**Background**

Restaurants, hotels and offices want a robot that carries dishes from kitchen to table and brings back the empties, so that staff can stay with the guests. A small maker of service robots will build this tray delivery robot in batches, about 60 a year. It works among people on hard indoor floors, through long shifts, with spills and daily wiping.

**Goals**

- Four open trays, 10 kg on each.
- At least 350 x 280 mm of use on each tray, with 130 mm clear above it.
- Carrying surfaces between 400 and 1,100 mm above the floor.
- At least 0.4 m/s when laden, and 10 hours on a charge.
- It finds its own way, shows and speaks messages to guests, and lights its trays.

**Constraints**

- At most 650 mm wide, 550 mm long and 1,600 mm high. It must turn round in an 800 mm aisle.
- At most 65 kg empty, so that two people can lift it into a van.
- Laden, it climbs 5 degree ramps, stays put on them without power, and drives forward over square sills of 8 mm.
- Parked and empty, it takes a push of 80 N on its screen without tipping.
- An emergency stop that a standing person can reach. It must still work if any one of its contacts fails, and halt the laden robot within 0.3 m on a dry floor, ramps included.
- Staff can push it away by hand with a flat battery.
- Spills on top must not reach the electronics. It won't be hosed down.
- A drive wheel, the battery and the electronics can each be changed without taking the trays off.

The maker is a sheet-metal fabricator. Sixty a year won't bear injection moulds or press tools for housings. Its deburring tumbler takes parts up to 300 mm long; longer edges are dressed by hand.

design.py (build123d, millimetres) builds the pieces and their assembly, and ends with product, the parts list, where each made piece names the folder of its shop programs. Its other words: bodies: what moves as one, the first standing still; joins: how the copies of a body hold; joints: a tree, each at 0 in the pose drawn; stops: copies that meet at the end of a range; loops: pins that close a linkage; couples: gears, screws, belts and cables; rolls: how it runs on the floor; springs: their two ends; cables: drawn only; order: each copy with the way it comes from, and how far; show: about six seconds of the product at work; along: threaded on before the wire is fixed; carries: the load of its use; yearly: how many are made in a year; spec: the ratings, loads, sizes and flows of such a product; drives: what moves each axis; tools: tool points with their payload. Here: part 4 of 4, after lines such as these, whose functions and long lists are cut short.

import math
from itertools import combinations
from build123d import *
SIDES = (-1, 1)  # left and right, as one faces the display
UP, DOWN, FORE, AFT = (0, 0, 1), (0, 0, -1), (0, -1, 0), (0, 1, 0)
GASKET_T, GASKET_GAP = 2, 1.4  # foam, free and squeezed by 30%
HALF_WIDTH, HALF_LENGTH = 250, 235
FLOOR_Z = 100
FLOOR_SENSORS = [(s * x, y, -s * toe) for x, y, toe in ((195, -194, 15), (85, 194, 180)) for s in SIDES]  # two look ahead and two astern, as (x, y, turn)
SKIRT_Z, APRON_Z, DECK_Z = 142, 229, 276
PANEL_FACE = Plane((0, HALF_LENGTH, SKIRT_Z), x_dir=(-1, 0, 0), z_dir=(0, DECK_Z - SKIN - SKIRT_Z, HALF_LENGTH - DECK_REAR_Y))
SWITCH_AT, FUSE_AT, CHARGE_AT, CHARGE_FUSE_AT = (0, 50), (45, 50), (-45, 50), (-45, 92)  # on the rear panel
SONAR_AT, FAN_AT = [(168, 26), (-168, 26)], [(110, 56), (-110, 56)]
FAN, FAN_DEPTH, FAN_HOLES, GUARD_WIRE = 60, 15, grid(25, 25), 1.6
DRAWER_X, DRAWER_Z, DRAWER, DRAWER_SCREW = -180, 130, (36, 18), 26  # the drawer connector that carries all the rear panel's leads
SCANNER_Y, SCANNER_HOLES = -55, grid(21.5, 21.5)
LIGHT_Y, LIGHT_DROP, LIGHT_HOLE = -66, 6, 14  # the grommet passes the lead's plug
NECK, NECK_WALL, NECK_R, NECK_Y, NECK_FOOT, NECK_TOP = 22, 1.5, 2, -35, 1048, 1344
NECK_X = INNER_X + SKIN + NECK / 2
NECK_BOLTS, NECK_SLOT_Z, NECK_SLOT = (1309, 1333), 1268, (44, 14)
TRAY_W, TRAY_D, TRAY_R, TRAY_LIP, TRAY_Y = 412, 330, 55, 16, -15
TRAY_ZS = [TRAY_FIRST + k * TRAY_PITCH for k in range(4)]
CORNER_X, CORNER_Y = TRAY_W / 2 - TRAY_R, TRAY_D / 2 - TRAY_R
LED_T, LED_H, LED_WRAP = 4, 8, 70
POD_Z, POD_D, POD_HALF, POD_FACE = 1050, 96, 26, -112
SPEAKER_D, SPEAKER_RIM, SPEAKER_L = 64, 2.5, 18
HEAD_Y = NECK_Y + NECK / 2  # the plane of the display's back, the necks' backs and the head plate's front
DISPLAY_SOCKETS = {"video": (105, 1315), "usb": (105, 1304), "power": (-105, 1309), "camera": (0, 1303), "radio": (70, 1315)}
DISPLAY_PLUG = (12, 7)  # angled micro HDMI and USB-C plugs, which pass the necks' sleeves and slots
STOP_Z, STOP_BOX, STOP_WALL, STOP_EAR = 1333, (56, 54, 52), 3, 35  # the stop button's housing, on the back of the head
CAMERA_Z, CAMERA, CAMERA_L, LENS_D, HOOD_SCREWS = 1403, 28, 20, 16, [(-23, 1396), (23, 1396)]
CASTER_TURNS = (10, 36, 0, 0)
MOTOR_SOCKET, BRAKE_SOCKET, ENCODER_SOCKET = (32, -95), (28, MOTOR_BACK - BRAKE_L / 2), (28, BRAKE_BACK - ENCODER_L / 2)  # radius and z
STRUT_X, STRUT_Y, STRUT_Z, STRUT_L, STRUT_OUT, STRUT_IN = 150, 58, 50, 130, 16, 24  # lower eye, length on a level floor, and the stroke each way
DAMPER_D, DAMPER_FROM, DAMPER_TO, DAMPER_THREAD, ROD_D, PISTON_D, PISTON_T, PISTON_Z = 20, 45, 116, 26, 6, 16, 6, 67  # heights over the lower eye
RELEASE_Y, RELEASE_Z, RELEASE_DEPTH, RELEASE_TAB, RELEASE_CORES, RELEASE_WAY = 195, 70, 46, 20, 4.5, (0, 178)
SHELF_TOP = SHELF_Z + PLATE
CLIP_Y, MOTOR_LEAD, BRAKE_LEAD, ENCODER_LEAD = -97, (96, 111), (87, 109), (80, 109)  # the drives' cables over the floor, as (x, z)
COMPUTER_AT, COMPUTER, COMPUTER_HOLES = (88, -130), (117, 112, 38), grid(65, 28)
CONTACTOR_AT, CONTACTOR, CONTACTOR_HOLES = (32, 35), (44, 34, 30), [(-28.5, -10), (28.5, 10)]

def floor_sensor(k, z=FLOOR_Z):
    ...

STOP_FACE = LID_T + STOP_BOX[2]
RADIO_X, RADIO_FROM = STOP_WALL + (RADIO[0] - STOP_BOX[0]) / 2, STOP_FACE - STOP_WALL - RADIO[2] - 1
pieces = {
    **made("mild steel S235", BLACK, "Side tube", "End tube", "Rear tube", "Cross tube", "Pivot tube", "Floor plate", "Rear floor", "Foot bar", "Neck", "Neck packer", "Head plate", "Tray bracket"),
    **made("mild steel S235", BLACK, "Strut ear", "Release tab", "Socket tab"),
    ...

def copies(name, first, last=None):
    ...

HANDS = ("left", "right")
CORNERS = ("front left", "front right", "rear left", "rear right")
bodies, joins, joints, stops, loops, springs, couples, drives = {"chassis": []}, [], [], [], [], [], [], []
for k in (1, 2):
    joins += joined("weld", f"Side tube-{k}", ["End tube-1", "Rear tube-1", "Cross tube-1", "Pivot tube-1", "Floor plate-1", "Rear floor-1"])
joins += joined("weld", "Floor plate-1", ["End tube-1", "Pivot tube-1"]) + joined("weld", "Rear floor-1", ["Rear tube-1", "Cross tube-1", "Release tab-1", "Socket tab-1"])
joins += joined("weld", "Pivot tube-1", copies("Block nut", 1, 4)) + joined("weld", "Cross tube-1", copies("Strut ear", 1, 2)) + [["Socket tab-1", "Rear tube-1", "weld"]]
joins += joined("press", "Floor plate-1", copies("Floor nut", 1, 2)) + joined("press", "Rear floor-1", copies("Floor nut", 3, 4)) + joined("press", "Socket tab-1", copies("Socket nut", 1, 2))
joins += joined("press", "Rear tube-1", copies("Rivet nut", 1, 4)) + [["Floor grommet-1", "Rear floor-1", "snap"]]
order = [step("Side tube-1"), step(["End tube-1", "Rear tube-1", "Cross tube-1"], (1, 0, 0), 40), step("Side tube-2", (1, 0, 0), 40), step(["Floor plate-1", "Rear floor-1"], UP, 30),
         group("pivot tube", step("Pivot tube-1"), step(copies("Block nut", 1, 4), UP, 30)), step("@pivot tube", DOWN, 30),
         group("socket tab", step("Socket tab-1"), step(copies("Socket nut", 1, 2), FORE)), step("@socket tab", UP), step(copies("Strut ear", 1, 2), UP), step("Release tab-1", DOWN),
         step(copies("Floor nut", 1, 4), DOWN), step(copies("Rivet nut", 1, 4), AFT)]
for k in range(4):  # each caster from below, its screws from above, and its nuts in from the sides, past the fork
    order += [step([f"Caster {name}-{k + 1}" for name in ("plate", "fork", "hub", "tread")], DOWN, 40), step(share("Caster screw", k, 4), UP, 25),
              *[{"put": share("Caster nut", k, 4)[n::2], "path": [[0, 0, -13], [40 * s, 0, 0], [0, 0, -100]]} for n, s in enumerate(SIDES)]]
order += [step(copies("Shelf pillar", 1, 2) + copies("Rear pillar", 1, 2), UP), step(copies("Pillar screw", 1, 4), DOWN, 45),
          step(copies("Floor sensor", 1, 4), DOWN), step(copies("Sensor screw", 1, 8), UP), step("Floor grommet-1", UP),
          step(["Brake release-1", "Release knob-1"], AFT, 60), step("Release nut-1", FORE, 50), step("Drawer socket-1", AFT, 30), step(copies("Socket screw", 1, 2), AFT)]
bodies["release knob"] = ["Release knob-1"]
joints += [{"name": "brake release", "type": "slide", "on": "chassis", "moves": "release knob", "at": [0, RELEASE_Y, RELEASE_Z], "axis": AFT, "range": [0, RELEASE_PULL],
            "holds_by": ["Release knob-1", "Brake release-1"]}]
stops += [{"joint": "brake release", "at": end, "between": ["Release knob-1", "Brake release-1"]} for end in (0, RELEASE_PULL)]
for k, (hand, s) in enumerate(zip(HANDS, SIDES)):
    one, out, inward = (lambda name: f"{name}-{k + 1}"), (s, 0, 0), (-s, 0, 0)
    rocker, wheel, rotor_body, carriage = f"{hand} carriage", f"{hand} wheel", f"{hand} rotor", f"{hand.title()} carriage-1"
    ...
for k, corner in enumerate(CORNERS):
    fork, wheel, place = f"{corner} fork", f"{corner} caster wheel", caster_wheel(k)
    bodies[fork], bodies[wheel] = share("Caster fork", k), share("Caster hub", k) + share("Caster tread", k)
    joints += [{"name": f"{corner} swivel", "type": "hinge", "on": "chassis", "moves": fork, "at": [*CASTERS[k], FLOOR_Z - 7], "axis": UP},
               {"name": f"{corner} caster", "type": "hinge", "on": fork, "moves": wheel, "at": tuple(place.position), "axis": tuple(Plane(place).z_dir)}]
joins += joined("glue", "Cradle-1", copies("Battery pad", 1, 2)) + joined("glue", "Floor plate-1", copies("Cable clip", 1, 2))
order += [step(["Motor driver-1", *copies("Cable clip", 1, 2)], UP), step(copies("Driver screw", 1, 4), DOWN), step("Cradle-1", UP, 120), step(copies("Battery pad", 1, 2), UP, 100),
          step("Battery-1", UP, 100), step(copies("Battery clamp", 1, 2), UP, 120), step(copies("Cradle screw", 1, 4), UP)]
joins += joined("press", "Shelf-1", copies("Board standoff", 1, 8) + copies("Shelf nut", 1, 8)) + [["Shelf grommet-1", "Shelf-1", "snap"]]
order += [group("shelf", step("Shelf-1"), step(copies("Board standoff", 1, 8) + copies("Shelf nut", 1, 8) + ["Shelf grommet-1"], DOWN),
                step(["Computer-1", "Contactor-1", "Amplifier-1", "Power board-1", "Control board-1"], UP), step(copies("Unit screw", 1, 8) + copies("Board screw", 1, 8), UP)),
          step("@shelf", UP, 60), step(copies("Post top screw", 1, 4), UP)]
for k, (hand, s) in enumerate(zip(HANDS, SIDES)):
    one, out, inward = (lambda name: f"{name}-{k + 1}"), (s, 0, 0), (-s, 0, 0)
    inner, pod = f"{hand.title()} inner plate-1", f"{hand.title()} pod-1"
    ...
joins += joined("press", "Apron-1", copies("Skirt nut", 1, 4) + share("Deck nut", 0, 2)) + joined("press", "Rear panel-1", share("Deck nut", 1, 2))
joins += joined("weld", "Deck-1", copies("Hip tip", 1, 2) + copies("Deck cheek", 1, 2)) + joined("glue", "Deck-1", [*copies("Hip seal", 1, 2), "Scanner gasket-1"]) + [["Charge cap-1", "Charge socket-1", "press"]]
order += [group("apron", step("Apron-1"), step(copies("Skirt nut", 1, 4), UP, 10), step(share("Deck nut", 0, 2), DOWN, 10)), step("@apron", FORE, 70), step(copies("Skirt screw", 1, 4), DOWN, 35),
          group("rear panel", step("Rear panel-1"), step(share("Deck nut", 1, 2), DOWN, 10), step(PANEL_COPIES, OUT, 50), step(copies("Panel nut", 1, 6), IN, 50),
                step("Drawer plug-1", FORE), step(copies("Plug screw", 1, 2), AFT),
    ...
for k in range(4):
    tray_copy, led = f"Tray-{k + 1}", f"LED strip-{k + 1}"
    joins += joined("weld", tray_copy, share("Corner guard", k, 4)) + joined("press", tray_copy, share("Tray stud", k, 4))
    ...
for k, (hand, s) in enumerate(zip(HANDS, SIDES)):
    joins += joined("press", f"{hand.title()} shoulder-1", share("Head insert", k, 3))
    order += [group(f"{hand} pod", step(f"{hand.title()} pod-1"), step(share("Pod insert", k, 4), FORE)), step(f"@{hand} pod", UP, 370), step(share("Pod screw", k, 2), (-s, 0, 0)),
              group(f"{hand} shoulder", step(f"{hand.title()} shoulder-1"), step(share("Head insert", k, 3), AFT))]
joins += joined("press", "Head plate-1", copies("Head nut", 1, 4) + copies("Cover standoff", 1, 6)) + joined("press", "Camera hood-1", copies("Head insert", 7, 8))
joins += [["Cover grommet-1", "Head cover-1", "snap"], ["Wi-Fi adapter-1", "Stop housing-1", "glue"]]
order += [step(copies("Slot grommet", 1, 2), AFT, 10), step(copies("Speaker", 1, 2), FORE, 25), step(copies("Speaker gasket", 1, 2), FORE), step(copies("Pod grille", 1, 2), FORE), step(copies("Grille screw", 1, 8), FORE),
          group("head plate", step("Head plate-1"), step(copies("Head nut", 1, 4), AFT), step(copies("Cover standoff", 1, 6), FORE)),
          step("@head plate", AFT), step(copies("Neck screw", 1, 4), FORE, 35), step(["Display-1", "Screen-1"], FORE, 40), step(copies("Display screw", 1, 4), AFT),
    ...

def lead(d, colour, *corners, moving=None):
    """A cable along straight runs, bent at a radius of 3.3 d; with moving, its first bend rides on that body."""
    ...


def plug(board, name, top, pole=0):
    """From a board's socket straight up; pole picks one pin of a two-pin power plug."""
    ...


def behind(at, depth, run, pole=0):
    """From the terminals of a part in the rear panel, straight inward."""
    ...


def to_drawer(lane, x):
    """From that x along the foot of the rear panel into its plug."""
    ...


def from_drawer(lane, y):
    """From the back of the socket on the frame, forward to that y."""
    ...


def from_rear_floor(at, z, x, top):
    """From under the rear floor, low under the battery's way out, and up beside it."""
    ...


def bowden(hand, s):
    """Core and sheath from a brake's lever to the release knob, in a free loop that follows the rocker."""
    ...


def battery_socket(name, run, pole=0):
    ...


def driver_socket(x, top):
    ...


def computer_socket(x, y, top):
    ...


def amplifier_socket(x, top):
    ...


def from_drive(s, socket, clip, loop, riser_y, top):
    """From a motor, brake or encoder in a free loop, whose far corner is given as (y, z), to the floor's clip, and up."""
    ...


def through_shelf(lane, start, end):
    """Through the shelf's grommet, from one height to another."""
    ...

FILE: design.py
def up_the_neck(x, z):
    """Up a neck, and out of its slot to that height behind the display."""
    return [(x, NECK_Y, NECK_FOOT - 60), (x, NECK_Y, NECK_SLOT_Z - 26), (x, HEAD_LANE, NECK_SLOT_Z + 14), (x, HEAD_LANE, z)]


def to_display(x, name):
    u, z = DISPLAY_SOCKETS[name]
    return [*up_the_neck(x, z), (u + math.copysign(DISPLAY_PLUG[0] / 2, u), HEAD_LANE, z)]


def through_grommet(s, lane):
    """Out of the base and into an upright."""
    x, y, z = LANES[lane]
    return [(s * 192, y, z), (s * x, y, z)]


def to_speaker(s):
    return [*through_grommet(s, "speaker"), (s * 244, -70, 330), (s * 244, -70, POD_Z - 70), (s * NECK_X, -62, POD_Z - 25), (s * NECK_X, -62, POD_Z), (s * NECK_X, POD_FACE + GASKET_GAP + SPEAKER_L, POD_Z)]


def to_light(k):
    top, x = TRAY_ZS[k] - LIGHT_DROP, -TRAY_W / 2 - 5.5
    end = Vector(-CORNER_X, TRAY_Y - CORNER_Y, top) + Vector(0, -TRAY_R - LED_T / 2).rotate(Axis.Z, -LED_WRAP)
    return [*plug("power", f"J{5 + k}", 256), (-170, LANES[k][1], 256), *through_grommet(-1, k), (-238, -60 + 4 * k, 330), (-238, -60 + 4 * k, top - 60),
            (-238, LIGHT_Y, top - 30), (-238, LIGHT_Y, top), (x, LIGHT_Y, top), (x, TRAY_Y - CORNER_Y - 0.5, top), tuple(end)]


# Rails. 25.6 V: battery, 20 A fuse, key switch, power board J1; 2.5 mm2 cores.
# Charging, 29.2 V 8 A from a charger outside: socket, 10 A fuse, the battery's charging port; 1.5 mm2 cores.
# Every lead of the rear panel passes the drawer connector, so none ties it to the frame; the half that stays live is female.
#   Drives, 15 A fuse, 13 A peak: J2, contactor, motor driver; from it each motor (3.3 A, 6.6 peak) and encoder (5 V, 50 mA).
#   Precharge, 0.55 A at most: a MOSFET, a diode and 47 ohms fill the driver's capacitors through J13 before the contactor closes.
#   While the robot is pushed by hand its motors generate: the diode keeps that from the other rails, and the driver bears it up to a brisk walk.
#   Brakes J11 and J12 (0.17 A each) and the dampers' valves J14 and J15 (0.08 A each), 1 A fuse: fed through the contactor's auxiliary contact (J13),
#   they return through two MOSFETs in series, the controller's and the stop button's. The controller lifts the brakes only once the motors hold, and then halves their voltage.
#   Computer, 3 A fuse, 1 A: J3. Lights, 2 A fuse, 0.8 A: J5 to J8, switched by one MOSFET.
# 12 V, 3 A converter on the power board: display J4 (1.3 A with its hub and the camera), amplifier J10 (0.8 A), control board J9 (0.8 A).
#   Control board: fans J5; floor sensors J7, J8, J11 and J12; the motor driver's logic J2, which keeps the encoders counting while the robot is parked.
#   Stop button J4: its first contact feeds the contactor's coil (J3); its second the driver's enable input (J2) and the gate of the brakes' and the precharge's common MOSFET.
#   Either contact alone stops the motors and sets the brakes. The controller reads the second, the auxiliary contact and the driver's supply, and won't start on a welded contactor.
#   The coil returns through a MOSFET that opens when the controller resets, the charger's plug bridges its socket's other two contacts (J5) or the release knob is pulled (J13).
# 5 V, regulator on the control board, 0.1 A: controller, RS485 to the driver and the floor sensors, ultrasonic sensors J5.
# 5 V over USB from the computer: the scanner. Its other USB leads carry data to the control board J9, and to the display's hub for touch, camera and Wi-Fi.
# The robot has no bumper: the controller takes a jolt at its accelerometer, or a rise of motor current without motion, as a contact, and stops.
CONTACT_Y, CONTACT_Z = CONTACTOR_AT[1] - CONTACTOR[1] / 2 - 6, SHELF_TOP + 20
COIL_X, COMPUTER_SIDE, HEAD_LANE = CONTACTOR_AT[0] - CONTACTOR[0] / 2 - 4, COMPUTER_AT[0] + COMPUTER[0] / 2 + 8, HEAD_Y + 9.5
SHELF_LANES = {"plus": (5, 5), "minus": (-2.5, -4), "bus": (0.5, 8), "left brake": (-7.5, 0.5), "right brake": (1.5, -8.5), "left sensor": (-4, 5.5), "right sensor": (6.5, -2),
               "left valve": (-6.5, -5.5), "right valve": (6, -6.5)}
# Where each lead enters the drawer connector's plug, as (y, z), and leaves its socket, as (x, z) from the middle
PLUG_LANES = {"left fan": (216, 137), "battery": (216, 133), "switched": (216, 128), "charge minus": (216, 123.5),
              "bridge": (222, 137), "charge plus": (222, 132.5), "right fan": (222, 128), "right sonar": (222, 123.5)}
SOCKET_LANES = {"battery": (13, -4), "charge minus": (13, 4), "charge plus": (6, 4), "switched": (-3, 0), "signals": (-12, 0)}
REAR_LANE = FLOOR_Z + 18
# Where each cable passes its upright's grommet, as (x of its bend, y, z); the numbers are the trays' lights
LANES = {"video": (238, -134, 236), "usb": (234, -125, 238), "power": (239, -130, 236), "speaker": (243, -130, 246), "stop": (241, -130, 228),
         0: (237, -136, 244), 1: (240, -132, 239), 2: (235, -126, 240), 3: (244, -123, 235)}
cables = [
    lead(4, "red", *battery_socket("plus", 36), *from_drawer("battery", 165)[::-1]),
    lead(4, "red", *behind(FUSE_AT, 46, 26, 1), *to_drawer("battery", -115)),
    lead(4, "red", *behind(FUSE_AT, 46, 20, -1), *behind(SWITCH_AT, 36, 30, 1)[::-1]),
    lead(4, "red", *behind(SWITCH_AT, 36, 32, -1), *to_drawer("switched", -60)),
    lead(4, "red", *from_drawer("switched", 130), (-130, 130, 262), (-60, -50, 262), *plug("power", "J1", 262, -1)[::-1]),
    lead(4, "black", *battery_socket("minus", 20), (-98, 130, 267), (-52, -50, 267), *plug("power", "J1", 267, 1)[::-1]),
    lead(3, "red", *behind(CHARGE_AT, 24, 40, 1), *behind(CHARGE_FUSE_AT, 46, 18, 1)[::-1]),
    lead(3, "red", *behind(CHARGE_FUSE_AT, 46, 20, -1), (75, 165, 160), *to_drawer("charge plus", 45)),
    lead(3, "black", *behind(CHARGE_AT, 24, 28, -1), *to_drawer("charge minus", 10)),
    lead(3, "red", *battery_socket("charge", 28, 1), *from_drawer("charge plus", 148)[::-1]),
    lead(3, "black", *battery_socket("charge", 28, -1), *from_drawer("charge minus", 154)[::-1]),
    lead(3, "grey", *behind((CHARGE_AT[0], CHARGE_AT[1] - 6), 24, 20), *to_drawer("bridge", -15)),
    lead(3, "grey", *behind(SONAR_AT[0], 20, 22), (-194, 190, 153), (-194, 218, 153), (-194, 218, DRAWER_Z + DRAWER[1] / 2 + 1)),
    lead(3, "grey", *behind(SONAR_AT[1], 20, 22), *to_drawer("right sonar", 130)),
    lead(5, "grey", *from_drawer("signals", 120), (-142, 116, 250), *plug("control", "J5", 250)[::-1]),
    lead(3, "grey", *from_rear_floor(RELEASE_WAY, RELEASE_Z + 9.5, 116, 238), (-20, 76, 238), *plug("control", "J13", 238)[::-1]),
    lead(4, "red", *plug("power", "J2", 250, -1), (-31, -60, 250), (22, -14, CONTACT_Z), (22, CONTACT_Y, CONTACT_Z)),
    lead(4, "red", (42, CONTACT_Y, CONTACT_Z), (42, -12, CONTACT_Z), (16, -50, CONTACT_Z), *through_shelf("plus", CONTACT_Z, 190), *driver_socket(20, 160)),
    lead(4, "black", *plug("power", "J2", 256, 1), *through_shelf("minus", 256, 190), *driver_socket(0, 160)),
    lead(4, "grey", *plug("control", "J2", 244), (-83, -72, 244), (11.5, -72, 244), *through_shelf("bus", 244, 185), *driver_socket(-20, 160)),
    lead(4, "black", *plug("power", "J3", 267), *computer_socket(-44, -48, 267)),
    lead(3, "grey", *plug("control", "J9", 256), (-24, -26, 256), (62, -20, 260), *computer_socket(-26, -44, 260)),
    lead(3, "grey", (0, SCANNER_Y, DECK_Z - 4), (0, SCANNER_Y, 260), (70, -55, 262), *computer_socket(-8, -36, 262)),
    lead(3, "grey", *amplifier_socket(-7, 262)[::-1], *computer_socket(14, -45, 262)),
    lead(3, "black", *plug("power", "J10", 253), (-98, 12, 253), (-10, 12, 253), (25, 12, 266), *amplifier_socket(-21, 266)),
    lead(5, "grey", *plug("power", "J9", 254), *plug("control", "J1", 254)[::-1]),
    lead(3, "black", *plug("control", "J3", SHELF_TOP + 24), (COIL_X, CONTACTOR_AT[1], SHELF_TOP + 24)),
    lead(3, "black", *plug("power", "J13", 261), (-12, -100, 270), (-12, -30, 270), (-12, 30, 256), (-12, CONTACTOR_AT[1] + 11, SHELF_TOP + 24), (COIL_X, CONTACTOR_AT[1] + 11, SHELF_TOP + 24)),
    lead(2, "red", *plug("power", "J13", 260, 1), (25, -160, 260), (25, -85, 260), (42, -25, CONTACT_Z + 3.5), (42, CONTACT_Y, CONTACT_Z + 3.5)),
    lead(4, "yellow", *plug("control", "J4", 260), (-180, -60, 245), (-180, *LANES["stop"][1:]), through_grommet(-1, "stop")[1], (-241, -22, 325), *up_the_neck(-NECK_X - 3, 1319),
         (-45, HEAD_LANE, 1319), (0, HEAD_LANE, STOP_Z), (0, HEAD_Y + STOP_FACE - 42, STOP_Z)),
    lead(3, "grey", (RADIO_X, HEAD_Y + RADIO_FROM, STOP_Z + 6), (6, HEAD_LANE, STOP_Z + 6), (30, HEAD_LANE, 1320), (50, HEAD_LANE, DISPLAY_SOCKETS["radio"][1]),
         (DISPLAY_SOCKETS["radio"][0] - DISPLAY_PLUG[0] / 2, HEAD_LANE, DISPLAY_SOCKETS["radio"][1])),
    lead(5, "black", (COMPUTER_SIDE, *LANES["video"][1:]), *through_grommet(1, "video"), (239, -44, 330), *to_display(NECK_X + 3, "video")),
    lead(4, "grey", (COMPUTER_SIDE, *LANES["usb"][1:]), *through_grommet(1, "usb"), (235, -32, 330), *to_display(NECK_X - 3, "usb")),
    lead(4, "black", *plug("power", "J4", 250), *through_grommet(-1, "power"), (-235, -30, 325), *to_display(3 - NECK_X, "power")),
    lead(3, "grey", (0, HEAD_Y + 8, CAMERA_Z - 5), (0, HEAD_Y + 8, DISPLAY_SOCKETS["camera"][1] + DISPLAY_PLUG[1] / 2)),
    lead(3, "black", *amplifier_socket(7, 271)[::-1], (60, -8, 271), (-150, -8, 271), (-195, -70, 252), *to_speaker(-1)),
    lead(3, "black", *amplifier_socket(21, 262)[::-1], (195, -70, 252), *to_speaker(1)),
    *[lead(3, "black", *to_light(k)) for k in range(4)],
]
for k, (hand, s, side_plug, valve_plug, rear_plug) in enumerate(zip(HANDS, SIDES, ("J11", "J12"), ("J14", "J15"), ("J7", "J8"))):
    fan_edge = [tuple(PANEL_FACE.from_local_coords((FAN_AT[k][0], FAN_AT[k][1] - FAN / 2 - v, -9))) for v in (0, 12)]
    valve = [(s * STRUT_X, y, STRUT_Z + DAMPER_TO + 3.5) for y in (STRUT_Y - 5, STRUT_Y - 30, -96)]
    cables += [
        lead(5, "black", *from_drive(s, MOTOR_SOCKET, MOTOR_LEAD, (-52, 64), -126, 172), *driver_socket(s * 60, 172), moving=f"{hand} carriage"),
        lead(3, "grey", *from_drive(s, ENCODER_SOCKET, ENCODER_LEAD, (-67, 82), -120, 160), *driver_socket(s * 42, 160), moving=f"{hand} carriage"),
        lead(3, "black", *from_drive(s, BRAKE_SOCKET, BRAKE_LEAD, (-60, 82), -116, 192 - 4 * s), *through_shelf(f"{hand} brake", 192 - 4 * s, 250), *plug("power", side_plug, 250)[::-1], moving=f"{hand} carriage"),
        lead(2.5, "black", *valve, *through_shelf(f"{hand} valve", 191 + 5 * s, 250 + 7 * s), *plug("power", valve_plug, 250 + 7 * s)[::-1], moving=f"{hand} damper"),
        *bowden(hand, s),
        lead(3, "grey", *[tuple(floor_sensor(k, z).position) for z in (FLOOR_Z + 7, 202)], *through_shelf(f"{hand} sensor", 202, 254), (5 * s, -76, 254), *plug("control", side_plug, 254)[::-1]),
        lead(3, "grey", *from_rear_floor(FLOOR_SENSORS[k + 2][:2], FLOOR_Z + 7, s * 122, 244), (6 * s - 56, 76, 244), *plug("control", rear_plug, 244)[::-1]),
        lead(2.5, "black", *fan_edge, *to_drawer(f"{hand} fan", -FAN_AT[k][0] - 22)),
    ]

product = {
    "name": "Four-tray serving robot",
    "yearly": 60,
    "pieces": pieces, "bodies": bodies, "joins": joins, "joints": joints, "stops": stops, "loops": loops, "springs": springs,
    "couples": couples, "drives": drives, "cables": cables, "order": order,
    "rolls": {"along": FORE, "wheels": [["left wheel", "Tyre-1"], ["right wheel", "Tyre-2"], *[[f"{corner} caster", f"Caster tread-{k + 1}"] for k, corner in enumerate(CORNERS)]]},
    "tools": [{"on": f"Tray-{k + 1}", "at": [0, TRAY_Y, z], "payload_kg": 10} for k, z in enumerate(TRAY_ZS)],
    "carries": [{"on": [tray_copy], "newtons": 100} for tray_copy in copies("Tray", 1, 4)],
    "show": [{"light": True, "seconds": 0.5},
             {"move": {"roll": 120, **{f"{corner} swivel": -turn for corner, turn in zip(CORNERS, CASTER_TURNS)}}, "seconds": 0.8},
             {"move": {"roll": 450}, "seconds": 0.8},
             {"move": {"roll": 570}, "seconds": 0.8},
             {"light": True, "seconds": 0.8},
             {"move": {"roll": 470, **{f"{corner} swivel": 180 - turn for corner, turn in zip(CORNERS, CASTER_TURNS)}}, "seconds": 0.9},
             {"move": {"roll": 0}, "seconds": 1.9}],
    "spec": {"size": [2 * HALF_WIDTH + 61, 2 * HALF_LENGTH, 1424], "grams": 58000, "volts": 25.6, "watts": 75, "run_hours": 10},
}
